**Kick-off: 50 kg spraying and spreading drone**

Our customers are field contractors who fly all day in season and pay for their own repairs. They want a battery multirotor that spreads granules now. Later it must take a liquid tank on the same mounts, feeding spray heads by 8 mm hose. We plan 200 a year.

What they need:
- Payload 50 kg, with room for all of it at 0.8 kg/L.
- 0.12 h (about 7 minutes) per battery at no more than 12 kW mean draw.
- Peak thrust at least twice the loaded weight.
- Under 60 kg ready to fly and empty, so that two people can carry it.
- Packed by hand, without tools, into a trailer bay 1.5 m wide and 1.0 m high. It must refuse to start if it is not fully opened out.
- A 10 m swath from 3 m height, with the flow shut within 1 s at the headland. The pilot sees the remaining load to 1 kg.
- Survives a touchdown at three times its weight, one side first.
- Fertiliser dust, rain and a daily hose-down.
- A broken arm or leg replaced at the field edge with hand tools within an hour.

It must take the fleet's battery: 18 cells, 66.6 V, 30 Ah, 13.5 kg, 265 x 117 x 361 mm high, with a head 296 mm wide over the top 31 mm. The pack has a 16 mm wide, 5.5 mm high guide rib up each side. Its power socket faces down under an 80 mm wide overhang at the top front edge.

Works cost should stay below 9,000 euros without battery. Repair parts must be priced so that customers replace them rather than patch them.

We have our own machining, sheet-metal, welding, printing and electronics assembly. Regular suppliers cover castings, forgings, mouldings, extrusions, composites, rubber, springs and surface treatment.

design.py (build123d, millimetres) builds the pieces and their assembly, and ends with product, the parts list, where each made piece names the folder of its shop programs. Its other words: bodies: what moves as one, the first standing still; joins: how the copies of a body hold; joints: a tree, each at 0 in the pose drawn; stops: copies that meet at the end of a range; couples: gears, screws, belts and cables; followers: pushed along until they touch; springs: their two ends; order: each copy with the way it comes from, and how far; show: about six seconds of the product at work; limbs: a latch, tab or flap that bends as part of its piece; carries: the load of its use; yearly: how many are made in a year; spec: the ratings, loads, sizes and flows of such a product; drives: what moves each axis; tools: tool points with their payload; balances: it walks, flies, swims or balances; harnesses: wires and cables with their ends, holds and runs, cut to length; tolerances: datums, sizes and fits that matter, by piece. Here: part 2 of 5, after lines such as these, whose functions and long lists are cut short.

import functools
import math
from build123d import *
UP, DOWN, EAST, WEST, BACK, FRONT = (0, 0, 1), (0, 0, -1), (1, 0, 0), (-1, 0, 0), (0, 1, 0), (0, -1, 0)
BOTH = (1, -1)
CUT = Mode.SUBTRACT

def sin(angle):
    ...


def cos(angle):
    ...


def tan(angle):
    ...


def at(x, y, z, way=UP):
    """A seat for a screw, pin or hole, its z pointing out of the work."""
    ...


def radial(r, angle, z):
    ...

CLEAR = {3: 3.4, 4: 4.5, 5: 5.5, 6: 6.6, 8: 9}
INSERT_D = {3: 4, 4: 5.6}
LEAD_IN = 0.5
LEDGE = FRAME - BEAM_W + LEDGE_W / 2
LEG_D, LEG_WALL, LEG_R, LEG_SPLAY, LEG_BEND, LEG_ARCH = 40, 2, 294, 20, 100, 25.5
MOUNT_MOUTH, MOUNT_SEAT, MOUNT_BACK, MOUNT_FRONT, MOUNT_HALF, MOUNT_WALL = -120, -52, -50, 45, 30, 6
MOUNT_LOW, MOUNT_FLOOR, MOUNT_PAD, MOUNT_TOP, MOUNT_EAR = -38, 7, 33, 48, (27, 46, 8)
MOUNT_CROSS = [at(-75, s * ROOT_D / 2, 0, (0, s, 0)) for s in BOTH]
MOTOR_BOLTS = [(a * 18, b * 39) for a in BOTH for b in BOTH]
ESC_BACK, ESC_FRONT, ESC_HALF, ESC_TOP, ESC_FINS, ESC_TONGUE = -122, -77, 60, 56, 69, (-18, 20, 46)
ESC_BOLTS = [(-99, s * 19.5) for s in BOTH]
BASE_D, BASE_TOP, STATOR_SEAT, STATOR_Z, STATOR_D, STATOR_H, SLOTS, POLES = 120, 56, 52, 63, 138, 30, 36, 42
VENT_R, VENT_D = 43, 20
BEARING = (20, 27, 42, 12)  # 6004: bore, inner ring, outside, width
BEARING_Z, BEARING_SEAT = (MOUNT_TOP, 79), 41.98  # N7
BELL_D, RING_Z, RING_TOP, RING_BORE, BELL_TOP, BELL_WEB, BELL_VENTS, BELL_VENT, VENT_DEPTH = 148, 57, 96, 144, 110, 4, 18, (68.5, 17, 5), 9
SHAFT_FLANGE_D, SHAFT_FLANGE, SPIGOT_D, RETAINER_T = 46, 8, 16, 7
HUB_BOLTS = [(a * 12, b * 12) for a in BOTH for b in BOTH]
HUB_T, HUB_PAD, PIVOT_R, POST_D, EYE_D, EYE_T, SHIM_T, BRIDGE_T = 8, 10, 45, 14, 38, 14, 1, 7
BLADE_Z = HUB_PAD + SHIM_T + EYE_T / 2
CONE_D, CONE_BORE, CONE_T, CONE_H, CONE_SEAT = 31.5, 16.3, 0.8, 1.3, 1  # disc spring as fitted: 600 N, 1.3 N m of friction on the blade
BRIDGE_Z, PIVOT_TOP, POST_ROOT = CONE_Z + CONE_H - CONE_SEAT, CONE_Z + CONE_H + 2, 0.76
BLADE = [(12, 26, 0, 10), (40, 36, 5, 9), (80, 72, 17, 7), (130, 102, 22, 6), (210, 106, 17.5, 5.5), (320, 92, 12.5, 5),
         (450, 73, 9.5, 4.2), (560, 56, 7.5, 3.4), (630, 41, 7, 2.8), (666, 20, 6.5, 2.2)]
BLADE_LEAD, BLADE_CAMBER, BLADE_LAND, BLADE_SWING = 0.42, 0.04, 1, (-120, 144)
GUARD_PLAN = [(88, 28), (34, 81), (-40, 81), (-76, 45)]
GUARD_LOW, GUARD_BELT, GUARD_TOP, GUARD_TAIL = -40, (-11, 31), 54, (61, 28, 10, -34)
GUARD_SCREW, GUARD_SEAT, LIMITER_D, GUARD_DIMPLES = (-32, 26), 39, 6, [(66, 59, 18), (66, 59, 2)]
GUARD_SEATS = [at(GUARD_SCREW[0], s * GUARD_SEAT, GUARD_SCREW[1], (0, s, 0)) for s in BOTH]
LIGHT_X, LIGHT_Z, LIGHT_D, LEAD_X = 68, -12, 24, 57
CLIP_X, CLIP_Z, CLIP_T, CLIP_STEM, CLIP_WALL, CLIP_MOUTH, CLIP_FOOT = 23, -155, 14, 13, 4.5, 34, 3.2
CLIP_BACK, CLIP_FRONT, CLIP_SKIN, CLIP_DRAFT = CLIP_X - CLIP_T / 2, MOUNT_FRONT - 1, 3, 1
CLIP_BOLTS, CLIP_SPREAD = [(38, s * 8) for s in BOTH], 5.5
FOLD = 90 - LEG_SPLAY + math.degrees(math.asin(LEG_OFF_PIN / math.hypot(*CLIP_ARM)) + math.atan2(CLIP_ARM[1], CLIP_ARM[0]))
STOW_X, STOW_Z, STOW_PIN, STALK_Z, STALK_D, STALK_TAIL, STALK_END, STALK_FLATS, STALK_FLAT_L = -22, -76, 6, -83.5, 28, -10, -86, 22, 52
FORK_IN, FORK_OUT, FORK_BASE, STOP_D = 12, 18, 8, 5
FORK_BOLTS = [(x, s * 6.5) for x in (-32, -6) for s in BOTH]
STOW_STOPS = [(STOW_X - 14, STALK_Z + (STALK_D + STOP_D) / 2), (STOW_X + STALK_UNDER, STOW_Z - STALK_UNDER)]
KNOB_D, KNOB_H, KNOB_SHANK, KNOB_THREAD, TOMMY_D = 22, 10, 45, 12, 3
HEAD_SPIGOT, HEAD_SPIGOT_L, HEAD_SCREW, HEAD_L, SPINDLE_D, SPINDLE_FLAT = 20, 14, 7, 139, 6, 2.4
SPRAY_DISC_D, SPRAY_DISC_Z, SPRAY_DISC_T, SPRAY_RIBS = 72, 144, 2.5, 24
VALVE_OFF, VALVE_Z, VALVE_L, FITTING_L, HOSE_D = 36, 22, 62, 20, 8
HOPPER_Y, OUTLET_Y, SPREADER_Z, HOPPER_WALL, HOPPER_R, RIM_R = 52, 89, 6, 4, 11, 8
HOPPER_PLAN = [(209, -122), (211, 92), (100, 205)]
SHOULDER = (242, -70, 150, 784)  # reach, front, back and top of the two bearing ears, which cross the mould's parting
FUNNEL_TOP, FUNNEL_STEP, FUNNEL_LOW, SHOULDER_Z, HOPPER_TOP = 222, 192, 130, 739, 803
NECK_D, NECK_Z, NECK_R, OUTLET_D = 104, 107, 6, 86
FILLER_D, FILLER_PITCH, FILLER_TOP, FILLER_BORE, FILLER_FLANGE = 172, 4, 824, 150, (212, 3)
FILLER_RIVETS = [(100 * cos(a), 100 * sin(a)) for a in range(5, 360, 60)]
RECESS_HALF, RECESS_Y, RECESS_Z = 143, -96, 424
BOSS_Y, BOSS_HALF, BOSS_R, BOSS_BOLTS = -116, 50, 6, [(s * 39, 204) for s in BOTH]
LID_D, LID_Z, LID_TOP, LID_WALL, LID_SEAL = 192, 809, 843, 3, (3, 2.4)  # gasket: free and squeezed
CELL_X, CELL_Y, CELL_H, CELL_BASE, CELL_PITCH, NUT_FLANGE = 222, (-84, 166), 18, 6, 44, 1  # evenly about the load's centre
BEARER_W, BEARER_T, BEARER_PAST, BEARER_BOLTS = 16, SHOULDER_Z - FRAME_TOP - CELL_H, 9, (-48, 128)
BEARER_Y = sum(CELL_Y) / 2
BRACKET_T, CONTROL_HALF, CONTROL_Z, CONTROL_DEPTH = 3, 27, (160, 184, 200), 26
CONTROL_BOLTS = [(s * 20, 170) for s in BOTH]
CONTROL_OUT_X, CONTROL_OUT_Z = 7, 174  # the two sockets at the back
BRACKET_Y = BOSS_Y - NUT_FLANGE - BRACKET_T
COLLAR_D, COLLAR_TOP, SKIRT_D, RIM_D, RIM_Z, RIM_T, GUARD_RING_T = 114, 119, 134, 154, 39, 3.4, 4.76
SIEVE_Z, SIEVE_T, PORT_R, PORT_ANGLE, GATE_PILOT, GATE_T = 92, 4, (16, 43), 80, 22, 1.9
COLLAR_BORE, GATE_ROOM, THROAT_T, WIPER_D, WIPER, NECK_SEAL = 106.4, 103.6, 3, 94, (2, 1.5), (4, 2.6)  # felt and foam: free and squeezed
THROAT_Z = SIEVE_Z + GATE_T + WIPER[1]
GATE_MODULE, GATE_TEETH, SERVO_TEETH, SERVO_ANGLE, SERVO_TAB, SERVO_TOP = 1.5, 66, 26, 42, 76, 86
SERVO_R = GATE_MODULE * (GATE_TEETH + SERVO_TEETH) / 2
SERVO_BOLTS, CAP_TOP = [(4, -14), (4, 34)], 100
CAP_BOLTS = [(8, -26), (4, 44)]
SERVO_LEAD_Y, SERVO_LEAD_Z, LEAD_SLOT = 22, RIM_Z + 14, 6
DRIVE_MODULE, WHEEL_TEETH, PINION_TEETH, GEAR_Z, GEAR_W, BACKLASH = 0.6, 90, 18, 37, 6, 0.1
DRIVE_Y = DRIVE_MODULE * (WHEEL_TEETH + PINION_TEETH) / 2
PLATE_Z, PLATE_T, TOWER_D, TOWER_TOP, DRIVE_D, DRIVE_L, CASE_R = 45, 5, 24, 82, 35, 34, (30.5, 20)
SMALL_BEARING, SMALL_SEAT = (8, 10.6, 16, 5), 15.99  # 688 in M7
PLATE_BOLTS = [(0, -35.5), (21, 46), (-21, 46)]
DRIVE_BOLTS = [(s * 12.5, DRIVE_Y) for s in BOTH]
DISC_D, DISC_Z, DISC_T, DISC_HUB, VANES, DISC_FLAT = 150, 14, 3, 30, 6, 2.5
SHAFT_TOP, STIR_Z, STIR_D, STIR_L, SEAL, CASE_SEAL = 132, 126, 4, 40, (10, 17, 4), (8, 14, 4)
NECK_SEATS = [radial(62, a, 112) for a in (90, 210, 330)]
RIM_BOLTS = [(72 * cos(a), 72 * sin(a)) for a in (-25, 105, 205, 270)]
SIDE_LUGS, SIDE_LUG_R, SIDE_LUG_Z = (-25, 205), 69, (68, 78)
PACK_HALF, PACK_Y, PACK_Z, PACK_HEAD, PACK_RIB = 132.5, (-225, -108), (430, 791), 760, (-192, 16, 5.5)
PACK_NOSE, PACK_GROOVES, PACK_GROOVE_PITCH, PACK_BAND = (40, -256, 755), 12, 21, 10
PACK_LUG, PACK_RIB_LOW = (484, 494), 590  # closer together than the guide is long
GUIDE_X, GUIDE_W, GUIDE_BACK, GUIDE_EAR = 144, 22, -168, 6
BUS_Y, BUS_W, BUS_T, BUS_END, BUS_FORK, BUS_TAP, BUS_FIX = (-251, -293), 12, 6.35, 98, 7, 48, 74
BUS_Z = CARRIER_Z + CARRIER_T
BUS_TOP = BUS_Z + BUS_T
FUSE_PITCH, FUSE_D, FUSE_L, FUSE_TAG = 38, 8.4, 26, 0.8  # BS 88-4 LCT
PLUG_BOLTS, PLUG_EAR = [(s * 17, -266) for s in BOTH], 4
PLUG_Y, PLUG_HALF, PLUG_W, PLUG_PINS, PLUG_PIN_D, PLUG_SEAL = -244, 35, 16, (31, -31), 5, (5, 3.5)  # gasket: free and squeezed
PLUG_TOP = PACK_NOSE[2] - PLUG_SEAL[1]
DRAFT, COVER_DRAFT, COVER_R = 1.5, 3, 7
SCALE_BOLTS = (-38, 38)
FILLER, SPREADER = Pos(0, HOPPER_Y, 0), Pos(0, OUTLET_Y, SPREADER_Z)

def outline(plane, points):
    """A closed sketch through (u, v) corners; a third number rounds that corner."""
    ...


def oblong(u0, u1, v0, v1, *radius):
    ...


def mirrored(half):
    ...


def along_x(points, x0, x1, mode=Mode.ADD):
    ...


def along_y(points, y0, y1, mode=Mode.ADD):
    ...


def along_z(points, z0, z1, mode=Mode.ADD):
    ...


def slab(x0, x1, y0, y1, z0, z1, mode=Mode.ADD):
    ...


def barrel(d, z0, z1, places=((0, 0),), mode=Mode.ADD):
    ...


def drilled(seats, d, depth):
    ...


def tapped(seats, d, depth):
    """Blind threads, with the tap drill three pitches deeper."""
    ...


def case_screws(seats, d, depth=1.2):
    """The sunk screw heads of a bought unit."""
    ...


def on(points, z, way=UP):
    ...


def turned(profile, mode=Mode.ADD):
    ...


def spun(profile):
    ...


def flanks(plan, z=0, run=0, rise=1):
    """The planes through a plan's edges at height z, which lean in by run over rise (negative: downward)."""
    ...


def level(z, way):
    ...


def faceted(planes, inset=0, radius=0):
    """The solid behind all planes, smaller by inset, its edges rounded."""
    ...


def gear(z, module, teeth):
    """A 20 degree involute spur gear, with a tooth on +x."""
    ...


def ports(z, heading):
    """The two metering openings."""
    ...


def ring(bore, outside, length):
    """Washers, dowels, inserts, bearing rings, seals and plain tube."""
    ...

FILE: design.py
def make_motor_controller():
    tongue_x, tongue_y, tongue_z = ESC_TONGUE
    with BuildPart() as case:
        along_z(oblong(ESC_BACK, ESC_FRONT, -ESC_HALF, ESC_HALF, 5), MOUNT_PAD, tongue_z)
        along_z(oblong(ESC_BACK, ESC_FRONT, 1.5 - ESC_HALF, ESC_HALF - 1.5, 3), tongue_z, ESC_TOP)
        case_screws([at(ESC_BACK, s * 49, z, WEST) for s in BOTH for z in (MOUNT_PAD + 6, ESC_TOP - 5)], 4)
        for x in range(ESC_BACK + 1, ESC_FRONT - 2, 8):
            along_x(mirrored([(ESC_HALF - 4, ESC_TOP), (ESC_HALF - 14, ESC_FINS)]), x, x + 3)
        along_x(oblong(-30, 30, MOUNT_PAD + 3, ESC_FINS - 2, 3), ESC_BACK - 1, ESC_BACK + 2)
        slab(ESC_FRONT, tongue_x, -tongue_y, tongue_y, MOUNT_PAD, tongue_z)
        barrel(CLEAR[4], MOUNT_PAD, ESC_TOP, ESC_BOLTS, CUT)
        barrel(9, ESC_TOP, ESC_FINS, ESC_BOLTS, CUT)
    return case.part


SEAT_R, BOSS_TOP = BEARING_SEAT / 2, BEARING_Z[1] + BEARING[3]
BASE_PROFILE = [(SEAT_R + LEAD_IN, MOUNT_TOP), (BASE_D / 2, MOUNT_TOP), (BASE_D / 2, BASE_TOP - 3), (BASE_D / 2 - 3, BASE_TOP), (STATOR_SEAT / 2 + 3, BASE_TOP),
                (STATOR_SEAT / 2 + 3, STATOR_Z), (STATOR_SEAT / 2 - 0.03, STATOR_Z), (STATOR_SEAT / 2 - 0.03, BOSS_TOP - 1), (STATOR_SEAT / 2 - 1, BOSS_TOP),
                (SEAT_R + LEAD_IN, BOSS_TOP), (SEAT_R, BOSS_TOP - LEAD_IN), (SEAT_R, BEARING_Z[1]), (SEAT_R - 2.5, BEARING_Z[1]),
                (SEAT_R - 2.5, MOUNT_TOP + BEARING[3]), (SEAT_R, MOUNT_TOP + BEARING[3]), (SEAT_R, MOUNT_TOP + LEAD_IN)]


def make_motor_base():
    with BuildPart() as base:
        turned(BASE_PROFILE)
        barrel(5, MOUNT_TOP, BASE_TOP, MOTOR_BOLTS, CUT)
        barrel(VENT_D, MOUNT_TOP, BASE_TOP, [(s * VENT_R * cos(a), VENT_R * sin(a)) for s in BOTH for a in (-35, 0, 35)], CUT)
    return base.part


def make_lead_bushing():
    r, low = VENT_D / 2, MOUNT_TOP - BASE_TOP
    with BuildPart() as bushing:
        turned([(r - 0.8, 1), (r + 1, 1), (r + 1, 0), (r + 0.1, 0), (r + 0.1, low + 1), (r - 0.3, low), (r - 0.8, low)])
    return bushing.part


def make_stator():
    top = STATOR_Z + STATOR_H
    with BuildPart() as stator:
        with BuildSketch(Plane.XY.offset(STATOR_Z)):
            Circle(STATOR_D / 2)
            Circle(STATOR_D / 2 - 2.5, mode=CUT)
            with PolarLocations(STATOR_D / 2, SLOTS, 180 / SLOTS):
                Rectangle(8, 2.4, mode=CUT)
            Circle(51)
            Circle(38, mode=CUT)
            with PolarLocations(34, 6):
                Rectangle(12, 6)
            Circle(STATOR_SEAT / 2 + 4)
        extrude(amount=STATOR_H)
        with Locations((0, 0, STATOR_Z + STATOR_H / 2)), PolarLocations(58.5, SLOTS):
            Box(17, 7.6, STATOR_H + 9)
        turned([(0, STATOR_Z), (STATOR_SEAT / 2 + LEAD_IN, STATOR_Z), (STATOR_SEAT / 2, STATOR_Z + LEAD_IN), (STATOR_SEAT / 2, top), (0, top)], CUT)
    return stator.part


def make_magnet_ring():
    with BuildPart() as rotor:
        turned(oblong(RING_BORE / 2, BELL_D / 2, RING_Z, RING_TOP))
        with Locations((0, 0, STATOR_Z + STATOR_H / 2 - 1)), PolarLocations(RING_BORE / 2 - 1, POLES):
            Box(2.8, 8.4, STATOR_H - 1)
    return rotor.part


WEB_Z, LIP_R = BELL_TOP - BELL_WEB, RING_BORE / 2 - 0.02
BELL_PROFILE = [(SPIGOT_D / 2, BELL_TOP), (64, BELL_TOP), (BELL_D / 2, BELL_TOP - 6), (BELL_D / 2, RING_TOP), (LIP_R, RING_TOP), (LIP_R, RING_TOP - 3.5),
                (LIP_R - LEAD_IN, RING_TOP - 4), (69.5, RING_TOP - 4), (69.5, WEB_Z - 4), (63, WEB_Z), (SPIGOT_D / 2 + LEAD_IN, WEB_Z), (SPIGOT_D / 2, WEB_Z + LEAD_IN)]


def make_motor_bell():
    vent_r, vent_l, vent_w = BELL_VENT
    with BuildPart() as bell:
        turned(BELL_PROFILE)
        with BuildSketch(Plane.XY.offset(BELL_TOP)):
            with PolarLocations(vent_r, BELL_VENTS):
                SlotOverall(vent_l, vent_w, rotation=90)
        extrude(amount=-VENT_DEPTH, mode=CUT)
        drilled(on(HUB_BOLTS, BELL_TOP), CLEAR[5], BELL_WEB)
    return bell.part


JOURNAL_R, FLANGE_Z, SHAFT_END = BEARING[0] / 2, WEB_Z - SHAFT_FLANGE, MOUNT_TOP + 0.5
SHAFT_PROFILE = [(0, SHAFT_END), (JOURNAL_R - LEAD_IN, SHAFT_END), (JOURNAL_R, SHAFT_END + LEAD_IN), (JOURNAL_R, BOSS_TOP), (JOURNAL_R + 3, BOSS_TOP),
                 (JOURNAL_R + 3, FLANGE_Z), (SHAFT_FLANGE_D / 2, FLANGE_Z), (SHAFT_FLANGE_D / 2, WEB_Z), (SPIGOT_D / 2 - 0.02, WEB_Z),
                 (SPIGOT_D / 2 - 0.02, BELL_TOP + 4), (SPIGOT_D / 2 - 1, BELL_TOP + 5), (0, BELL_TOP + 5)]


def make_motor_shaft():
    with BuildPart() as shaft:
        turned(SHAFT_PROFILE)
        tapped([at(0, 0, SHAFT_END, DOWN)], 8, 15)
        drilled(on(HUB_BOLTS, WEB_Z), 5, SHAFT_FLANGE)
    return shaft.part


SPACER_PROFILE = oblong(JOURNAL_R + 0.1, JOURNAL_R + 2.5, MOUNT_TOP + BEARING[3], BEARING_Z[1])
RETAINER_PROFILE = oblong(4.25, JOURNAL_R + 2.5, MOUNT_TOP - RETAINER_T, MOUNT_TOP)


def make_bearing_spacer():
    with BuildPart() as spacer:
        turned(SPACER_PROFILE)
    return spacer.part


def make_shaft_retainer():
    with BuildPart() as retainer:
        turned(RETAINER_PROFILE)
    return retainer.part


POSTS = [(s * PIVOT_R, 0) for s in BOTH]


def make_propeller_hub():
    with BuildPart() as hub:
        with BuildSketch():
            SlotCenterToCenter(2 * PIVOT_R, EYE_D + 2)
        extrude(amount=HUB_T)
        barrel(EYE_D, HUB_T, HUB_PAD, POSTS)
        barrel(POST_D - 0.1, HUB_PAD, PIVOT_TOP, POSTS)
        fillet([e for e in hub.edges().filter_by(GeomType.CIRCLE) if e.radius < POST_D / 2 and e.arc_center.Z < BLADE_Z], POST_ROOT)
        chamfer(hub.edges().group_by(Axis.Z)[-1], LEAD_IN)
        tapped(on(POSTS, PIVOT_TOP), 8, 14)
        barrel(SPIGOT_D, 0, HUB_T, mode=CUT)
        barrel(CLEAR[5], 0, HUB_T, HUB_BOLTS, CUT)
    return hub.part


def make_hub_bridge():
    with BuildPart() as bridge:  # screwed hard on the posts, it ties them together and loads the disc springs
        with BuildSketch() as plan:
            with Locations(*POSTS):
                Circle(EYE_D / 2)
            Rectangle(2 * PIVOT_R, 20)
            fillet([v for v in plan.vertices() if abs(abs(v.Y) - 10) < 0.01], 12)
        extrude(amount=BRIDGE_T)
        barrel(CONE_D + 0.5, 0, CONE_SEAT, POSTS, CUT)
        barrel(POST_D, 0, PIVOT_TOP - BRIDGE_Z, POSTS, CUT)
        barrel(8.5, 0, BRIDGE_T, POSTS, CUT)
    return bridge.part


def make_disc_spring():
    return spun([(CONE_BORE / 2, CONE_H - CONE_T), (CONE_D / 2 - 0.5, 0), (CONE_D / 2, 0), (CONE_D / 2, CONE_T), (CONE_BORE / 2 + 0.5, CONE_H), (CONE_BORE / 2, CONE_H)])


def blade_point(row, u, face, hand):
    """On a blade's section, u from leading to trailing edge; face 1 is the upper, -1 the lower and 0 the camber line."""
    x, chord, angle, thick = row
    y = (BLADE_LEAD - u) * chord * cos(angle)
    swell = u ** 0.6 * (1 - u) / 0.347
    return Vector(x, hand * y, y * tan(angle) + BLADE_CAMBER * chord * (4 * u * (1 - u) - 1) + face * (BLADE_LAND + (thick - BLADE_LAND) * swell) / 2)


BLADE_STATIONS = (0, 0.06, 0.18, 0.38, 0.6, 0.8, 1)


def blade(hand):
    sections = []
    for row in BLADE:
        upper, lower = ([blade_point(row, u, face, hand) for u in BLADE_STATIONS] for face in BOTH)
        sections.append(Face(Wire([Edge.make_spline(upper, parameters=list(BLADE_STATIONS)), Edge.make_line(upper[-1], lower[-1]),
                                   Edge.make_spline(lower, parameters=list(BLADE_STATIONS)), Edge.make_line(lower[0], upper[0])])))
    with BuildPart() as part:
        loft(sections)
        turned([(POST_D / 2 + 0.15, -EYE_T / 2), (EYE_D / 2 - 0.3, -EYE_T / 2), (EYE_D / 2, EYE_T / 2), (POST_D / 2, EYE_T / 2)])
    return part.part


def make_propeller_blade_ccw():
    return blade(1)


def make_propeller_blade_cw():
    return blade(-1)


def make_guard_sleeve():
    with BuildPart() as sleeve:  # keeps the screw from crushing the foam
        turned([(2.15, 1), (4.75, 1), (4.75, 0), (LIMITER_D / 2, 0), (LIMITER_D / 2, MOUNT_HALF - GUARD_SEAT), (2.15, MOUNT_HALF - GUARD_SEAT)])
    return sleeve.part


def make_navigation_light():
    with BuildPart() as lamp:
        turned([(0, 0), (LIGHT_D / 2, 0), (LIGHT_D / 2, 4), (LIGHT_D / 2 + 3, 4), (LIGHT_D / 2 + 3, 9), (LIGHT_D / 2, 9), (LIGHT_D / 2, 22, 4), (0, 22)])
        for r in (2.5, 5, 7.5):  # lens grooves
            turned([(r - 0.7, 22), (r, 21.4), (r + 0.7, 22)], CUT)
    return lamp.part


@functools.cache
def guard_skin():
    plan = GUARD_PLAN + [(x, -y) for x, y in reversed(GUARD_PLAN)]
    tail_y, tail_top, tail_belt, tail_low = GUARD_TAIL
    with BuildPart() as skin:
        add(faceted(flanks(plan) + flanks(plan, GUARD_BELT[1], [10, 10, 10, 0, 10, 10, 10, 17], GUARD_TOP - GUARD_BELT[1])
                    + flanks(plan, GUARD_BELT[0], [21, 31, 22, 0, 22, 31, 21, 9], GUARD_LOW - GUARD_BELT[0]) + [level(GUARD_TOP, UP), level(GUARD_LOW, DOWN)], radius=4))
        along_x(mirrored([(MOUNT_HALF + 7, tail_low), (tail_y, tail_belt, 6), (tail_y, tail_top, 3)]), ESC_BACK, MOUNT_BACK)
        split(bisect_by=Plane.XZ, keep=Keep.BOTTOM)
        with Locations(*GUARD_DIMPLES):
            Sphere(8, mode=CUT)
    return skin.part


@functools.cache
def make_left_pod_guard():
    ear_x, ear_y, ear_t = MOUNT_EAR
    with BuildPart() as guard:
        add(guard_skin())
        # room for mount, motor base, leads and lamp
        slab(ESC_BACK, MOUNT_FRONT + 1, 0, MOUNT_HALF, GUARD_LOW, GUARD_TOP, CUT)
        slab(-ear_x - 1, ear_x + 1, 0, ear_y + 1, MOUNT_TOP - ear_t - 6, GUARD_TOP, CUT)
        barrel(BASE_D + 2, MOUNT_TOP - 0.5, GUARD_TOP, mode=CUT)
        slab(MOUNT_FRONT, LIGHT_X - 4, 0, 16, GUARD_LOW + 8, 16, CUT)
        barrel(8, GUARD_LOW, 0, [(LEAD_X, 0)], CUT)
        barrel(12, 0, 4, MOUNT_CROSS[:1], CUT)
        barrel(LIGHT_D, -5, 25, [at(LIGHT_X, 0, LIGHT_Z, EAST)], CUT)
        barrel(LIGHT_D + 6, 4, 9, [at(LIGHT_X, 0, LIGHT_Z, EAST)], CUT)
        barrel(LIMITER_D + 0.3, 0, -GUARD_SEAT, GUARD_SEATS[:1], CUT)
        barrel(10, 0, 50, GUARD_SEATS[:1], CUT)
    return guard.part


def make_right_pod_guard():
    with BuildPart() as guard:
        add(make_left_pod_guard())
        mirror(about=Plane.XZ, mode=Mode.REPLACE)
    return guard.part


CLIP_TILT = FOLD - 90 + LEG_SPLAY
CLIP_EYE = LEG_D / cos(CLIP_TILT) + CLIP_T * tan(CLIP_TILT) + 0.5


@functools.cache
def clip_moulding(cored=True):
    """Snaps on the landing leg when the arm hangs folded; its eye is oblong because the leg leans."""
    back, crown, foot, half = Plane.YZ.offset(CLIP_BACK), CLIP_Z + CLIP_EYE / 2, MOUNT_LOW - CLIP_FOOT - 0.65, CLIP_STEM / 2
    with BuildPart() as clip:
        with BuildSketch(back):
            add(outline(Plane.XY, mirrored([(half + 1.5, crown + 1), (half, crown + 6, 4), (half, foot - 24, 12), (14, foot - 12, 4), (14, MOUNT_LOW)])))
            with Locations((0, CLIP_Z)):
                SlotOverall(CLIP_EYE + 2 * CLIP_WALL, LEG_D + 2 * CLIP_WALL, rotation=90)
                SlotOverall(CLIP_EYE, LEG_D, rotation=90, mode=CUT)
                Polygon(*mirrored([(CLIP_MOUTH / 2 + 4, -30), (CLIP_MOUTH / 2, -16), (CLIP_MOUTH / 2, 0)]), align=None, mode=CUT)
        extrude(amount=CLIP_T, taper=CLIP_DRAFT)
        # foot and gusset
        extrude(outline(back, mirrored([(CLIP_SKIN / 2, foot - 14), (CLIP_SKIN / 2, foot), (14, foot), (14, MOUNT_LOW)])), CLIP_FRONT - CLIP_BACK, taper=CLIP_DRAFT)
        along_y([(CLIP_BACK + CLIP_T, foot - 15), (CLIP_FRONT, foot - 15), (CLIP_FRONT, foot - 1)], -CLIP_SKIN, CLIP_SKIN, CUT)
        if cored:  # from behind
            core = mirrored([(half - CLIP_SKIN, crown + CLIP_WALL - 0.4, 0.8), (half - CLIP_SKIN, foot - 23, 12), (14 - CLIP_SKIN, foot - 11, 1), (14 - CLIP_SKIN, foot, 1)])
            extrude(outline(back, core), CLIP_T - CLIP_SKIN, taper=2 * CLIP_DRAFT, mode=CUT)
    return clip.part


def make_stow_clip():
    with BuildPart() as clip:
        add(clip_moulding())
        drilled(on(CLIP_BOLTS, MOUNT_LOW), CLEAR[4], CLIP_FOOT + 1)
    return clip.part


# ======== Atomizer

def make_atomizer_fork():
    base, front, low = MOUNT_LOW - FORK_BASE, STOW_STOPS[1][0] + STOP_D, STOW_STOPS[1][1] - 7
    with BuildPart() as fork:
        along_y([(STOW_X - 20, base), (STOW_X - 20, STOW_Z - 12, 14), (STOW_X + 6, low, 8), (front, low, 5), (front, base)], -FORK_OUT, FORK_OUT)
        slab(MOUNT_BACK, front, -FORK_IN, FORK_IN, low, base, CUT)
        along_z(oblong(MOUNT_BACK, front, -FORK_OUT - 5, FORK_OUT + 5, 4), base, MOUNT_LOW)
        drilled(on(FORK_BOLTS, MOUNT_LOW), CLEAR[4], FORK_BASE)
        drilled([at(STOW_X, FORK_OUT, STOW_Z, BACK)], STOW_PIN + 0.2, 2 * FORK_OUT)
        # the stop pins are pressed in one cheek and slide in the other, so that the knob can close the fork
        drilled([at(x, FORK_OUT, z, BACK) for x, z in STOW_STOPS], STOP_D - 0.02, FORK_OUT)
        drilled([at(x, -FORK_OUT, z, FRONT) for x, z in STOW_STOPS], STOP_D + 0.2, FORK_OUT)
    return fork.part


STALK_L = STALK_TAIL - STALK_END
STALK_PROFILE = [(3, 0), (STALK_D / 2 - 1, 0), (STALK_D / 2, 1), (STALK_D / 2, STALK_L), (HEAD_SPIGOT / 2 + LEAD_IN, STALK_L),
                 (HEAD_SPIGOT / 2, STALK_L - LEAD_IN), (HEAD_SPIGOT / 2, STALK_L - 18), (3, STALK_L - 18)]
STALK_SEATS = [at(0, s * STALK_D / 2, STALK_L - HEAD_SCREW, (0, s, 0)) for s in BOTH]


def make_atomizer_stalk():
    with BuildPart() as stalk:
        turned(STALK_PROFILE)
        for s in BOTH:
            slab(-STALK_D, STALK_D, s * STALK_FLATS / 2, s * STALK_D, 0, STALK_FLAT_L, CUT)
        drilled([at(STOW_Z - STALK_Z, STALK_D / 2, STALK_TAIL - STOW_X, BACK)], STOW_PIN + 0.2, STALK_D)
        drilled(STALK_SEATS, CLEAR[3], 5)
    return stalk.part


KNOB_PROFILE = [(0, KNOB_H), (KNOB_D / 2 - 1.5, KNOB_H), (KNOB_D / 2, KNOB_H - 1.5), (KNOB_D / 2, 0), (STOW_PIN / 2, 0),
                (STOW_PIN / 2, 0.8 - KNOB_SHANK), (STOW_PIN / 2 - 0.8, -KNOB_SHANK), (0, -KNOB_SHANK)]


def make_pivot_knob():
    with BuildPart() as knob:
        turned(KNOB_PROFILE)
        drilled([radial(KNOB_D / 2, 0, KNOB_H / 2 - 0.5)], TOMMY_D, KNOB_D)  # a pin holds it while the nut sets the friction
    return knob.part


INLET_Z = VALVE_Z + VALVE_L / 2 + FITTING_L


def make_atomizer_head():
    with BuildPart() as head:
        with BuildSketch(Plane.XZ):
            with BuildLine():
                Spline((STALK_D / 2, 0), (17, 16), (24, 42), (24.5, 58), (21.5, 76))
                Polyline((21.5, 76), (20, 76), (20, HEAD_L - 6), (33, HEAD_L - 3), (33, HEAD_L), (SPINDLE_D / 2 + 0.05, HEAD_L), (SPINDLE_D / 2 + 0.05, HEAD_L - 20),
                         (0, HEAD_L - 20), (0, -HEAD_SPIGOT_L), (HEAD_SPIGOT / 2 - 0.05, -HEAD_SPIGOT_L), (HEAD_SPIGOT / 2 - 0.05, 0), (STALK_D / 2, 0))
            make_face()
        revolve(axis=Axis.Z)
        case_screws([radial(24.5, a, 56) for a in (90, 180, 270)], 5, 2)
        along_z(oblong(10, VALVE_OFF + 8, -8, 8, 7), INLET_Z + 14, INLET_Z + 44)
        barrel(HOSE_D, INLET_Z - 12, INLET_Z + 14, [(VALVE_OFF, 0)])  # inlet stem for an 8 mm push fitting
        # liquid way from the stem to the disc
        barrel(5, INLET_Z - 12, INLET_Z + 38, [(VALVE_OFF, 0)], CUT)
        slab(8, VALVE_OFF, -2, 2, INLET_Z + 33, INLET_Z + 37, CUT)
        barrel(5, INLET_Z + 32, HEAD_L, [(9, 0)], CUT)
        drilled([radial(HEAD_SPIGOT / 2, a, -HEAD_SCREW) for a in range(45, 360, 90)], 3, 6)
    return head.part


def make_atomizer_spindle():
    with BuildPart() as spindle:
        barrel(SPINDLE_D, HEAD_L - 20, SPRAY_DISC_Z)
        slab(SPINDLE_FLAT, SPINDLE_D, -SPINDLE_D, SPINDLE_D, HEAD_L, SPRAY_DISC_Z, CUT)
        drilled([at(0, 0, SPRAY_DISC_Z)], 3, 8)
    return spindle.part


def make_atomizer_disc():
    with BuildPart() as disc:
        barrel(SPINDLE_D + 4, -3, 0)
        with BuildSketch():
            Circle(SPINDLE_D / 2 + 0.05)
            with Locations((SPINDLE_FLAT + 0.05, 0)):
                Rectangle(SPINDLE_D, SPINDLE_D, align=(Align.MIN, Align.CENTER), mode=CUT)
        extrude(amount=-3, mode=CUT)
        barrel(SPRAY_DISC_D, 0, SPRAY_DISC_T)
        with Locations((0, 0, -1)), PolarLocations(SPRAY_DISC_D / 2 - 11, SPRAY_RIBS):
            Box(20, 1.3, 2)
        barrel(CLEAR[3], 0, SPRAY_DISC_T, mode=CUT)
    return disc.part


def make_drip_valve():
    with BuildPart() as valve:
        barrel(16, -VALVE_L / 2, VALVE_L / 2)
        barrel(25, -6, 9, [at(0, 0, -10, EAST)])
        barrel(12, 9, 13, [at(0, 0, -10, EAST)])
        barrel(6, -VALVE_L / 2, VALVE_L / 2, mode=CUT)
    return valve.part


def make_push_fitting():
    with BuildPart() as fitting:
        with BuildSketch():
            RegularPolygon(8.5, 6, major_radius=False, rotation=30)
        extrude(amount=8)
        barrel(17, 8, FITTING_L)
        barrel(HOSE_D, 0, FITTING_L, mode=CUT)
    return fitting.part


# ======== Hopper

def funnel(plan, top):
    """Planes from a plan's edges down to the neck."""
    runs = [-p.to_local_coords(Vector(0, OUTLET_Y)).Z - NECK_D / 2 - 8 for p in flanks(plan)]
    return flanks(plan, top, runs, FUNNEL_LOW - top)


def crate(x0, x1, y0, y1, z0, z1):
    return flanks(oblong(x0, x1, y0, y1)) + [level(z0, DOWN), level(z1, UP)]


@functools.cache
def hopper_body(inset):
    """The moulded skin, or with inset the room within."""
    plan, front, (reach, *ear_y, ear_top) = mirrored(HOPPER_PLAN), HOPPER_PLAN[0][1], SHOULDER
    slopes = funnel(plan, FUNNEL_TOP)
    cheeks = [Plane((s * BOSS_HALF, BOSS_Y, BOSS_BOLTS[0][1]), z_dir=slopes[-1].z_dir + Vector(2.2 * s, 0, 0)) for s in BOTH]
    neck, rim = NECK_D / 2 - inset, RIM_R - inset
    with BuildPart() as body:
        add(faceted(flanks(plan) + slopes + [level(FUNNEL_STEP, DOWN), level(HOPPER_TOP, UP)], inset, HOPPER_R))
        add(faceted(crate(-RECESS_HALF, RECESS_HALF, 2 * front, RECESS_Y, RECESS_Z, 2 * RECESS_Z), -inset, HOPPER_R), mode=CUT)
        fillet(body.edges(Select.NEW), rim)
        add(faceted([p.offset(-1.5) for p in slopes] + [level(FUNNEL_LOW, DOWN), level(FUNNEL_TOP - 6, UP)], inset, HOPPER_R))
        add(faceted(crate(-100, 100, BOSS_Y, -40, FUNNEL_STEP - 4, FUNNEL_TOP + 20) + cheeks, inset, BOSS_R))
        for lump in (faceted(crate(-reach, reach, *ear_y, SHOULDER_Z, ear_top), inset, HOPPER_R),
                     Pos(0, OUTLET_Y) * spun([(0, NECK_Z + inset), (neck, NECK_Z + inset, NECK_R - inset), (neck, FUNNEL_LOW + 20), (0, FUNNEL_LOW + 20)])):
            add(lump)
            fillet(body.edges(Select.NEW), 4 + inset)
        for x, half in ((0, 6), (-128, 11), (128, 11)):  # stiffening flutes
            along_z([(x + u, front + v + inset) for u, v in mirrored([(half + 8 + inset / 5, -2), (half - 3 + inset / 5, 2)])], FUNNEL_TOP, RECESS_Z + 4, CUT)
    return body.part


HOPPER_NUTS = [at(s * CELL_X, y, SHOULDER_Z, DOWN) for s in BOTH for y in BEARER_BOLTS] + [at(x, BOSS_Y, z, FRONT) for x, z in BOSS_BOLTS]


def make_hopper():
    with BuildPart() as hopper:
        add(hopper_body(0))
        add(hopper_body(HOPPER_WALL), mode=CUT)
        drilled([at(0, HOPPER_Y, HOPPER_TOP)], FILLER_BORE, HOPPER_WALL)
        drilled([FILLER * seat for seat in on(FILLER_RIVETS, HOPPER_TOP)], 4.1, HOPPER_WALL)
        drilled([at(0, OUTLET_Y, NECK_Z, DOWN)], OUTLET_D, HOPPER_WALL)
        drilled(HOPPER_NUTS, 7, HOPPER_WALL)
        drilled([SPREADER * p for p in NECK_SEATS], CLEAR[4], 15)
    return hopper.part


def make_filler_ring():
    flange_r, flange_top = FILLER_FLANGE[0] / 2, HOPPER_TOP + FILLER_FLANGE[1]
    with BuildPart() as neck:
        turned([(FILLER_BORE / 2, HOPPER_TOP), (flange_r, HOPPER_TOP), (flange_r, flange_top, 1), (FILLER_D / 2, flange_top), (FILLER_D / 2, FILLER_TOP - 1),
                (FILLER_D / 2 - 1, FILLER_TOP), (FILLER_BORE / 2, FILLER_TOP, 2)])
        drilled(on(FILLER_RIVETS, flange_top), 4.1, FILLER_FLANGE[1])
    return neck.part


def make_hopper_lid():
    bore, ceiling = FILLER_D / 2, FILLER_TOP + LID_SEAL[1]
    r, top = bore + LID_WALL + 1, ceiling + LID_WALL
    with BuildPart() as lid:
        turned([(bore, LID_Z), (r + 0.3, LID_Z), (r - 0.3, top, 2), (62, top + 2), (54, LID_TOP, 3), (0, LID_TOP), (0, LID_TOP - LID_WALL), (52.5, LID_TOP - LID_WALL),
                (60.5, ceiling + 2), (72, ceiling), (bore, ceiling)])
        with BuildSketch(Plane.XY.offset(LID_Z)):
            with PolarLocations(LID_D / 2 - 4, 36):
                Rectangle(8, 3)
        extrude(amount=ceiling - LID_Z, taper=DRAFT)
        with BuildSketch(Plane.XY.offset(top + 1)):
            with PolarLocations(63.5, 12):
                Rectangle(9, 2.4)
        extrude(amount=6, taper=DRAFT)
        barrel(2, LID_Z, LID_TOP, mode=CUT)  # breather
    return lid.part


def make_hopper_bearer():
    half = CELL_Y[1] - BEARER_Y + BEARER_PAST
    with BuildPart() as bar:  # stays on the hopper's ear, and carries it to the two cells beyond its ends
        along_z(oblong(-BEARER_W / 2, BEARER_W / 2, -half, half, 5), 0, BEARER_T)
        drilled(on([(0, y - BEARER_Y) for y in BEARER_BOLTS], BEARER_T), 11, NUT_FLANGE)
        drilled(on([(0, y - BEARER_Y) for y in BEARER_BOLTS + CELL_Y], BEARER_T), CLEAR[5], BEARER_T)
    return bar.part


def make_load_cell():
    with BuildPart() as cell:
        along_z(oblong(-8, 30, -28, 28, 6), 0, CELL_BASE)
        along_z(oblong(-8, 28, -15, 15, 6), CELL_BASE, CELL_H - 4)
        barrel(14, CELL_H - 4, CELL_H)
        drilled([at(0, 0, CELL_H)], 5, 14)
        barrel(CLEAR[4], 0, CELL_BASE, [(LEDGE - CELL_X, s * CELL_PITCH / 2) for s in BOTH], CUT)
    return cell.part


def make_weighing_box():
    with BuildPart() as box:
        along_z(oblong(-45, 45, -6, 24, 4), 0, CELL_BASE)
        along_z(oblong(-31, 31, -6, 40, 4), 0, 24)
        barrel(CLEAR[4], 0, CELL_BASE, [(x, 0) for x in SCALE_BOLTS], CUT)
    return box.part

def make_connector_bracket():
    low, top, back, tip = CONTROL_Z[0] - 3, BOSS_BOLTS[0][1] + 8, BRACKET_Y + BRACKET_T, (14, FUNNEL_LOW)
    half = CONTROL_HALF + 6
    with BuildPart() as bracket:
        along_y(mirrored([(half, low), (half + 13, top - 16), (half + 13, top, 4)]), BRACKET_Y, back)
        along_x([(BRACKET_Y, low), tip, (tip[0], tip[1] + BRACKET_T), (BRACKET_Y, low + BRACKET_T)], -half, half)
        for x in (-half, half - 4):
            along_x([(BRACKET_Y, low), (BRACKET_Y, top), (BRACKET_Y - 12, top), (BRACKET_Y - CONTROL_DEPTH, CONTROL_Z[2]), (BRACKET_Y - CONTROL_DEPTH, CONTROL_Z[1])], x, x + 4)
            along_x([(back, low + 1), (tip[0], tip[1] + 1), (-50, low + 4), (back, low + 14)], x, x + 4)
        with Locations((0, *tip)), GridLocations(7, 0, 8, 1):
            Box(3, 16, 20, mode=CUT)
        along_y(oblong(-2 * CONTROL_OUT_X, 2 * CONTROL_OUT_X, CONTROL_OUT_Z - 7, CONTROL_OUT_Z + 7, 6), BRACKET_Y, back, CUT)
        drilled([at(x, BRACKET_Y, z, FRONT) for x, z in BOSS_BOLTS], CLEAR[5], BRACKET_T)
        drilled([at(x, BRACKET_Y, z, FRONT) for x, z in CONTROL_BOLTS], CLEAR[3], BRACKET_T)
    return bracket.part


def make_spreader_controller():
    low, ledge, top = CONTROL_Z
    with BuildPart() as box:
        along_y(oblong(-CONTROL_HALF, CONTROL_HALF, low, top, 2), BRACKET_Y - 10, BRACKET_Y)
        for x in (-18, 0, 18):  # socket housings
            along_y(oblong(x - 7.5, x + 7.5, ledge, top - 1, 2), BRACKET_Y - CONTROL_DEPTH, BRACKET_Y)
        case_screws([at(s * x, BRACKET_Y - 10, low + 4, FRONT) for s in BOTH for x in (12, 23)], 3.5)
        barrel(12, ledge - 16, ledge, [(s * 18, BRACKET_Y - 18) for s in BOTH])  # capped pump sockets
        drilled([at(x, BRACKET_Y, z, BACK) for x, z in CONTROL_BOLTS], 3, 7)
    return box.part


# ======== Spreader

SERVO = Rot(0, 0, SERVO_ANGLE) * Pos(SERVO_R, 0, 0)
PLATE_TOP, SIEVE_LOW = PLATE_Z + PLATE_T, SIEVE_Z - SIEVE_T
SHELL = [(RIM_D / 2, RIM_Z), (RIM_D / 2, RIM_Z + RIM_T), (SKIRT_D / 2, RIM_Z + RIM_T), (COLLAR_D / 2 + 4, SIEVE_LOW), (COLLAR_D / 2, SIEVE_Z + 4), (COLLAR_D / 2, COLLAR_TOP)]
PINION_ROOM = GATE_MODULE * (SERVO_TEETH + 2) + 2
SIDE_BOLTS = [(SIDE_LUG_R * cos(a), SIDE_LUG_R * sin(a)) for a in SIDE_LUGS]


def gear_case(z, inset=0, ears=True):
    with BuildSketch(Plane.XY.offset(z)) as sketch:
        Circle(CASE_R[0] - inset)
        with Locations((0, DRIVE_Y)):
            Circle(CASE_R[1] - inset)
        if ears:
            for x, y in PLATE_BOLTS:
                root = (0, DRIVE_Y if y > 0 else 0)
                SlotCenterPoint(((x + root[0]) / 2, (y + root[1]) / 2), (x, y), 9)
            rims = [((0, 0, 0), CASE_R[0]), ((0, DRIVE_Y, 0), CASE_R[1])]
            fillet([v for v in sketch.vertices() if any(abs((Vector(v) - Vector(c)).length - r) < 0.01 and abs(v.Y - c[1]) > 0.01 for c, r in rims)], 3.5)
    return sketch.sketch


def make_spreader_housing():
    servo = Plane(SERVO)
    with BuildPart() as housing:
        turned([(SKIRT_D / 2 - 3, RIM_Z), *SHELL, (COLLAR_BORE / 2 + 1, COLLAR_TOP), (COLLAR_BORE / 2, COLLAR_TOP - 1), (COLLAR_BORE / 2, THROAT_Z), (GATE_ROOM / 2, THROAT_Z), (GATE_ROOM / 2, SIEVE_Z),
                (GATE_PILOT / 2, SIEVE_Z), (GATE_PILOT / 2, SIEVE_Z + 4), (GATE_PILOT / 2 - 1, SIEVE_Z + 5), (0, SIEVE_Z + 5), (0, PLATE_TOP), (CASE_R[0], PLATE_TOP),
                (CASE_R[0], PLATE_TOP + 1), (TOWER_D / 2 + 3, PLATE_TOP + 14), (TOWER_D / 2 + 3, SIEVE_LOW), (COLLAR_D / 2 + 1, SIEVE_LOW)])
        # motor well, webs and screw posts
        barrel(2 * CASE_R[1], PLATE_TOP, SIEVE_LOW, [(0, DRIVE_Y)])
        along_x([(45, PLATE_TOP), (63.5, PLATE_TOP), (59, SIEVE_LOW), (45, SIEVE_LOW)], -8, 8)
        along_x([(-10, PLATE_TOP), (-64, PLATE_TOP), (-59, SIEVE_LOW), (-10, SIEVE_LOW)], -1.5, 1.5)
        barrel(11, PLATE_TOP, SIEVE_LOW, PLATE_BOLTS)
        barrel(TOWER_D + 0.4, PLATE_TOP, SIEVE_LOW - 2, mode=CUT)
        barrel(DRIVE_D + 1, PLATE_TOP, SIEVE_LOW - 2, [(0, DRIVE_Y)], CUT)
        slab(-5, 5, DRIVE_Y, RIM_D, PLATE_TOP + 10, PLATE_TOP + 26, CUT)
        slab(-LEAD_SLOT / 2, LEAD_SLOT / 2, DRIVE_Y, COLLAR_D / 2 + 4, PLATE_TOP, PLATE_TOP + 10, CUT)  # the motor's lead rises in this slot to its window
        drilled(on(PLATE_BOLTS, PLATE_TOP, DOWN), 4, 7)
        barrel(SEAL[0] + 1, PLATE_TOP, COLLAR_TOP, mode=CUT)
        drilled([at(0, 0, SIEVE_Z + 5)], SEAL[1] - 0.3, SEAL[2])
        extrude(ports(SIEVE_LOW, 0), SIEVE_T, mode=CUT)
        with BuildSketch(Plane.XY.offset(SIEVE_LOW)):  # dust falls out from under the gate's teeth
            with PolarLocations(GATE_ROOM / 2 - 2.5, 5, 157.5, 225):
                SlotOverall(20, 4, rotation=90)
        extrude(amount=SIEVE_T, mode=CUT)
        # servo box
        extrude(outline(servo.offset(RIM_Z), oblong(-13, 14, -31, 49, 4)), SERVO_TAB - RIM_Z)
        extrude(outline(servo.offset(SERVO_TAB), oblong(-13, -10.4, -16, 16)), SIEVE_LOW - SERVO_TAB)
        extrude(outline(servo.offset(RIM_Z + 4), oblong(-10.4, 10.4, -10.4, 30.4)), SERVO_TOP - RIM_Z, mode=CUT)
        extrude(outline(servo.offset(SERVO_TAB), oblong(-10.4, 10.4, -18, 38)), COLLAR_TOP, mode=CUT)
        drilled([SERVO * at(14, SERVO_LEAD_Y, SERVO_LEAD_Z, EAST)], 9, 5)
        # the servo's lead drops down this slot, which the cap then closes
        extrude(outline(servo.offset(SERVO_LEAD_Z), oblong(10, 15, SERVO_LEAD_Y - LEAD_SLOT / 2, SERVO_LEAD_Y + LEAD_SLOT / 2)), SERVO_TAB - SERVO_LEAD_Z, mode=CUT)
        drilled([SERVO * at(5, 25, RIM_Z, DOWN)], 8, 4)  # drain
        barrel(PINION_ROOM, SIEVE_Z - 2.5, COLLAR_TOP, [SERVO], CUT)
        drilled([SERVO * p for p in on(SERVO_BOLTS + CAP_BOLTS, SERVO_TAB)], 4, 8)
        # neck screws, cable tie lug and side lugs
        barrel(12, 0, -8, NECK_SEATS)
        drilled(NECK_SEATS, INSERT_D[4], 11)
        with Locations((-65, 0, 76)):
            Box(9, 12, 10)
            Box(2.5, 6, 10, align=(Align.MAX, Align.CENTER, Align.CENTER), mode=CUT)
        for a in SIDE_LUGS:
            lug = [(COLLAR_D / 2 + 4.5, -5), (SIDE_LUG_R + 5, -5, 4.5), (SIDE_LUG_R + 5, 5, 4.5), (COLLAR_D / 2 + 4.5, 5)]
            extrude(outline(Plane.XY.rotated((0, 0, a)).offset(SIDE_LUG_Z[0]), lug), SIDE_LUG_Z[1] - SIDE_LUG_Z[0])
        barrel(CLEAR[4], *SIDE_LUG_Z, SIDE_BOLTS, CUT)
        drilled(on(RIM_BOLTS, RIM_Z + RIM_T), CLEAR[4], RIM_T)
    return housing.part


def make_throat_ring():
    with BuildPart() as throat:  # roofs the gate's teeth; its tongue closes the collar over the pinion
        barrel(PINION_ROOM - 0.6, THROAT_Z, THROAT_Z + THROAT_T, [SERVO])
        barrel(COLLAR_D, THROAT_Z, THROAT_Z + THROAT_T, mode=Mode.INTERSECT)
        barrel(COLLAR_BORE - 0.5, THROAT_Z, THROAT_Z + THROAT_T)
        barrel(OUTLET_D, THROAT_Z, THROAT_Z + THROAT_T, mode=CUT)
    return throat.part


def make_gate_wiper():
    return ring(OUTLET_D, WIPER_D, WIPER[0])


def make_neck_gasket():
    return ring(OUTLET_D, NECK_D, NECK_SEAL[0])


def make_servo_cap():
    servo = Plane(SERVO).offset(SERVO_TAB)
    with BuildPart() as cap:
        extrude(outline(servo, oblong(-13, 14, -31, 49, 4)), 3)
        extrude(outline(servo, oblong(-13, 13, -20, 40, 2)), CAP_TOP - SERVO_TAB)
        barrel(PINION_ROOM + 3, SERVO_TAB, CAP_TOP, [SERVO])
        extrude(outline(servo, oblong(-11, 11, -18, 38)), CAP_TOP - SERVO_TAB - 2, mode=CUT)
        barrel(PINION_ROOM, SERVO_TAB, CAP_TOP - 2, [SERVO], CUT)
        turned([(0, RIM_Z), *[(r + 0.3, z) for r, z in SHELL], (0, COLLAR_TOP)], CUT)
        drilled([SERVO * p for p in on(CAP_BOLTS, SERVO_TAB + 3)], CLEAR[3], 3)
    return cap.part


def make_guard_ring():
    with BuildPart() as guard:
        add(ring(SKIRT_D - 4, RIM_D + 2, GUARD_RING_T))
        barrel(CLEAR[4], 0, GUARD_RING_T, RIM_BOLTS, CUT)
    return guard.part


def make_hopper_gate():
    with BuildPart() as gate:
        extrude(gear(0, GATE_MODULE, GATE_TEETH), GATE_T)
        extrude(ports(0, 90), GATE_T, mode=CUT)
        barrel(GATE_PILOT + 0.3, 0, GATE_T, mode=CUT)
    return gate.part


SPLINE_D, SPLINE_ROOT, SPLINE_TEETH, SPLINE_PLAY = 6, 5.5, 25, 0.06  # standard 25T servo spline
SPLINE_TOP = SIEVE_Z + 2.1
SERVO_GEAR_Z = (SIEVE_Z - 2, SPLINE_TOP)
SERVO_TIP = GATE_MODULE * (SERVO_TEETH + 2) / 2
SERVO_GEAR_PROFILE = [(SPLINE_ROOT / 2, SERVO_TOP + 1), (6, SERVO_TOP + 1), (6, SERVO_GEAR_Z[0]), (SERVO_TIP, SERVO_GEAR_Z[0]), (SERVO_TIP, SERVO_GEAR_Z[1]),
                      (SPLINE_ROOT / 2, SERVO_GEAR_Z[1])]
WHEEL_TIP, WHEEL_BORE = DRIVE_MODULE * (WHEEL_TEETH + 2) / 2, SMALL_BEARING[0] - 0.03
WHEEL_PROFILE = [(WHEEL_BORE / 2, GEAR_Z), (WHEEL_TIP, GEAR_Z), (WHEEL_TIP, GEAR_Z + GEAR_W), (5.2, GEAR_Z + GEAR_W), (5.2, PLATE_Z), (WHEEL_BORE / 2, PLATE_Z)]
DRIVE_SHAFT = 5
PINION_PROFILE = oblong((DRIVE_SHAFT + 0.03) / 2, DRIVE_MODULE * (PINION_TEETH + 2) / 2, GEAR_Z, GEAR_Z + GEAR_W)


def hobbed(profile, module, teeth):
    heights = [z for r, z in profile]
    tip = max(r for r, z in profile)
    with BuildPart() as wheel:
        turned([(r + (r == tip), z) for r, z in profile])
        extrude(gear(min(heights), module, teeth), max(heights) - min(heights), mode=Mode.INTERSECT)
    return wheel.part


def serration(play=0):
    radii = ((SPLINE_D - play) / 2, (SPLINE_ROOT + 0.04 - play) / 2)
    return [(radii[k % 2] * cos(180 * k / SPLINE_TEETH), radii[k % 2] * sin(180 * k / SPLINE_TEETH)) for k in range(2 * SPLINE_TEETH)]


def make_servo_pinion():
    with BuildPart() as pinion:
        add(hobbed(SERVO_GEAR_PROFILE, GATE_MODULE, SERVO_TEETH))
        along_z(serration(), SERVO_TOP, CAP_TOP, CUT)
    return pinion.part


def make_spreader_gear():
    return hobbed(WHEEL_PROFILE, DRIVE_MODULE, WHEEL_TEETH)


def make_motor_pinion():
    return hobbed(PINION_PROFILE, DRIVE_MODULE, PINION_TEETH)


def make_gate_servo():
    with BuildPart() as servo:  # standard 40 x 20 case
        slab(-10, 10, -10, 30, SERVO_TOP - 40, SERVO_TOP)
        slab(-9, 9, -17.5, 37.5, SERVO_TAB, SERVO_TAB + 3)
        barrel(CLEAR[3], SERVO_TAB, SERVO_TAB + 3, SERVO_BOLTS, CUT)
        drilled([at(0, 0, SERVO_TOP)], SPLINE_D + 2.1, 8)
    return servo.part


def make_servo_output():
    with BuildPart() as spline:
        barrel(SPLINE_D + 2, SERVO_TOP - 8, SERVO_TOP + 1)
        along_z(serration(SPLINE_PLAY), SERVO_TOP, SPLINE_TOP)
        drilled([at(0, 0, SPLINE_TOP)], 3, 9)
    return spline.part


def make_drive_plate():
    outside, width = SMALL_SEAT, SMALL_BEARING[3]
    with BuildPart() as plate:
        extrude(gear_case(PLATE_Z), PLATE_T)
        barrel(TOWER_D, PLATE_TOP, TOWER_TOP)
        barrel(outside - 2, PLATE_Z, TOWER_TOP, mode=CUT)
        drilled([at(0, 0, TOWER_TOP), at(0, 0, PLATE_Z, DOWN)], outside, width)
        chamfer([e for e in plate.edges().filter_by(GeomType.CIRCLE) if abs(e.radius - outside / 2) < 0.01 and round(e.arc_center.Z) in (PLATE_Z, TOWER_TOP)], 0.3)
        barrel(12, PLATE_Z, PLATE_TOP, [(0, DRIVE_Y)], CUT)
        barrel(CLEAR[3], PLATE_Z, PLATE_TOP, PLATE_BOLTS + DRIVE_BOLTS, CUT)
    return plate.part


def make_gear_cover():
    with BuildPart() as cover:
        extrude(gear_case(PLATE_Z), -3)
        extrude(gear_case(PLATE_Z, ears=False), GEAR_Z - 4 - PLATE_Z)
        extrude(gear_case(PLATE_Z, 2, False), GEAR_Z - 2 - PLATE_Z, mode=CUT)
        barrel(CASE_SEAL[1] + 5, DISC_HUB + 1, GEAR_Z - 1)
        drilled([at(0, 0, GEAR_Z - 1)], CASE_SEAL[1] - 0.3, CASE_SEAL[2])
        barrel(SMALL_BEARING[0] + 1, DISC_HUB, PLATE_Z, mode=CUT)
        barrel(CLEAR[3], DISC_HUB, PLATE_Z, PLATE_BOLTS, CUT)
    return cover.part


def make_spreader_motor():
    with BuildPart() as motor:
        barrel(DRIVE_D, PLATE_TOP, PLATE_TOP + DRIVE_L)
        barrel(11.95, PLATE_TOP - 2, PLATE_TOP)
        barrel(DRIVE_SHAFT + 0.1, PLATE_Z, PLATE_TOP + 20, mode=CUT)
        drilled([at(x, 0, PLATE_TOP, DOWN) for x, y in DRIVE_BOLTS], 3, 7)
    return motor.part


SPINDLE_R, SPINDLE_LOW = (SMALL_BEARING[0] + 0.004) / 2, DISC_Z + DISC_T  # k6
SPREADER_SHAFT_PROFILE = [(0, SPINDLE_LOW), (SPINDLE_R - LEAD_IN, SPINDLE_LOW), (SPINDLE_R, SPINDLE_LOW + LEAD_IN), (SPINDLE_R, TOWER_TOP), (SEAL[0] / 2, TOWER_TOP),
                          (SEAL[0] / 2, SHAFT_TOP - 1), (SEAL[0] / 2 - 1, SHAFT_TOP), (0, SHAFT_TOP)]


def make_spreader_shaft():
    with BuildPart() as shaft:
        turned(SPREADER_SHAFT_PROFILE)
        slab(DISC_FLAT, 5, -5, 5, DISC_Z, DISC_HUB + 0.5, CUT)
        tapped([at(0, 0, SPINDLE_LOW, DOWN)], 3, 8)
        drilled([at(SEAL[0] / 2, 0, STIR_Z, EAST)], STIR_D - 0.02, SEAL[0])
    return shaft.part


def make_spreader_disc():
    top = DISC_Z + DISC_T
    with BuildPart() as disc:
        turned([(CLEAR[3] / 2, DISC_Z), (DISC_D / 2, DISC_Z), (DISC_D / 2, top), (18, top), (8, DISC_HUB), (CLEAR[3] / 2, DISC_HUB)])
        with BuildSketch(Plane.XY.offset(top)):
            with PolarLocations(DISC_D / 2 - 30, VANES, 30):
                SlotOverall(56, 3)
        extrude(amount=DISC_HUB - top)
        with BuildSketch(Plane.XY.offset(top)):
            Circle(SPINDLE_R + 0.1)
            with Locations((DISC_FLAT + 0.1, 0)):
                Rectangle(10, 10, align=(Align.MIN, Align.CENTER), mode=CUT)
        extrude(amount=DISC_HUB - top, mode=CUT)
    return disc.part


# ======== Battery and power

BLADES_X = (-24, -16, -8, 8, 16, 24)


def make_battery():
    (front, back), (low, top), (rib_y, rib_w, rib_h), (nose_x, nose_y, nose_z) = PACK_Y, PACK_Z, PACK_RIB, PACK_NOSE
    middle, half, (lug_low, lug_top) = (front + back) / 2, rib_w / 2, PACK_LUG
    screws = [at(s * (PACK_HALF - 8), y, z, out) for s in BOTH for y, out in zip(PACK_Y, (FRONT, BACK)) for z in (lug_low, lug_low + 62)]
    with BuildPart() as pack:
        along_z(oblong(-PACK_HALF, PACK_HALF, front, back, 5), low, top)
        with Locations((0, middle, (low + PACK_BAND + PACK_HEAD) / 2)), GridLocations(PACK_GROOVE_PITCH, back - front, PACK_GROOVES, 2):
            Box(2.5, 2.5, PACK_HEAD - low - PACK_BAND, rotation=(0, 0, 45), mode=CUT)
        # foot cap with its ribs and corner pockets, and the case screws
        along_z(oblong(-PACK_HALF, PACK_HALF, front - 0.6, back + 0.6, 5), low, low + PACK_BAND)
        chamfer(pack.edges().group_by(Axis.Z)[0], 3)
        with Locations((0, middle, low)):
            with GridLocations(48, 52, 4, 2):
                Box(44, 48, 8, mode=CUT)
            with GridLocations(222, 52, 2, 2):
                Box(26, 48, 8, mode=CUT)
        case_screws(screws, 4.5)
        for rib in ([(half - 4, lug_low), (half, lug_low + 4), (half, lug_top - 4), (half - 4, lug_top)], [(half - 5, PACK_RIB_LOW), (half, PACK_RIB_LOW + 12), (half, PACK_HEAD)]):
            along_x([(rib_y + y, z) for y, z in mirrored(rib)], -PACK_HALF - rib_h, PACK_HALF + rib_h)
        # head, handle and plug
        slab(-GUIDE_X - 4, GUIDE_X + 4, front + 6, GUIDE_BACK, PACK_HEAD, top)
        slab(-70, 70, front + 24, back - 24, top - 34, top, CUT)
        along_x(oblong(middle - 10, middle + 10, top - 12, top - 1, 4), -70, 70)
        slab(-nose_x, nose_x, nose_y, front + 3, nose_z, top)
        with Locations(*[(x, PLUG_Y, nose_z) for x in BLADES_X]):
            Box(2.2, PLUG_W - 1.6, 38, mode=CUT)
        drilled([at(x, PLUG_Y, nose_z, DOWN) for x in PLUG_PINS], PLUG_PIN_D + 0.2, 28)
    return pack.part


def make_battery_socket():
    """Its pointed pins enter 9 mm before the blades, and draw the floating contact block into line."""
    nose_z, front, back, r = PACK_NOSE[2], BUS_Y[0] - BUS_W / 2 - 3, PLUG_Y + PLUG_W / 2, PLUG_PIN_D / 2
    with BuildPart() as socket:
        slab(-PLUG_HALF, PLUG_HALF, front, back, BUS_Z, BUS_TOP + 8)
        along_z(oblong(-PLUG_HALF, PLUG_HALF, back - PLUG_W, back, 3), BUS_TOP, PLUG_TOP)
        slab(-PLUG_HALF, PLUG_HALF, BUS_Y[0] - BUS_W / 2 - 0.5, BUS_Y[0] + BUS_W / 2 + 0.5, BUS_Z, BUS_TOP, CUT)
        for x in BLADES_X:
            along_y([(x + u, z) for u, z in mirrored([(1, PLUG_TOP), (1, nose_z + 15), (0.3, nose_z + 17)])], back - PLUG_W + 1, back - 1)
        with Locations(*[(x, PLUG_Y) for x in PLUG_PINS]):
            add(spun([(0, PLUG_TOP), (r, PLUG_TOP), (r, nose_z + 20), (0.5, nose_z + 26), (0, nose_z + 26)]))
        slab(-BUS_TAP - 7, -PLUG_HALF, BUS_Y[0] - 6, BUS_Y[0] + 6, BUS_TOP, BUS_TOP + 3)
        along_z([(-PLUG_HALF, front), (-PLUG_HALF, BUS_Y[1] + 6), (-BUS_TAP - 7, BUS_Y[1] + 6), (-BUS_TAP - 7, BUS_Y[1] - 6), (-23, BUS_Y[1] - 6), (-23, front)], BUS_TOP, BUS_TOP + 3)
        for x, y in PLUG_BOLTS:
            slab(x - 6, x + 6, y - 6, front, BUS_Z, BUS_Z + PLUG_EAR)
        barrel(CLEAR[4], BUS_Z, BUS_TOP, PLUG_BOLTS, CUT)
        barrel(CLEAR[5], BUS_TOP, BUS_TOP + 3, [(-BUS_TAP, y) for y in BUS_Y], CUT)
    return socket.part


def make_plug_gasket():
    with BuildPart() as gasket:  # between the cover and the battery's plug
        along_z(oblong(-PLUG_HALF - 4, PLUG_HALF + 4, -PLUG_W / 2 - 3, PLUG_W / 2 + 3, 2), 0, PLUG_SEAL[0])
        slab(BLADES_X[0] - 2, BLADES_X[-1] + 2, 1 - PLUG_W / 2, PLUG_W / 2 - 1, 0, PLUG_SEAL[0], CUT)
        barrel(PLUG_PIN_D, 0, PLUG_SEAL[0], [(x, 0) for x in PLUG_PINS], CUT)
    return gasket.part


def make_feed_fuse():
    with BuildPart() as fuse:
        along_z(oblong(-4.5, FUSE_PITCH + 4.5, -3.8, 3.8, 2), 0, FUSE_TAG)
        barrel(FUSE_D, -FUSE_L / 2, FUSE_L / 2, [at(FUSE_PITCH / 2, 0, FUSE_D / 2 + 0.2, EAST)])
        barrel(4.2, 0, FUSE_TAG, [(0, 0), (FUSE_PITCH, 0)], CUT)
    return fuse.part
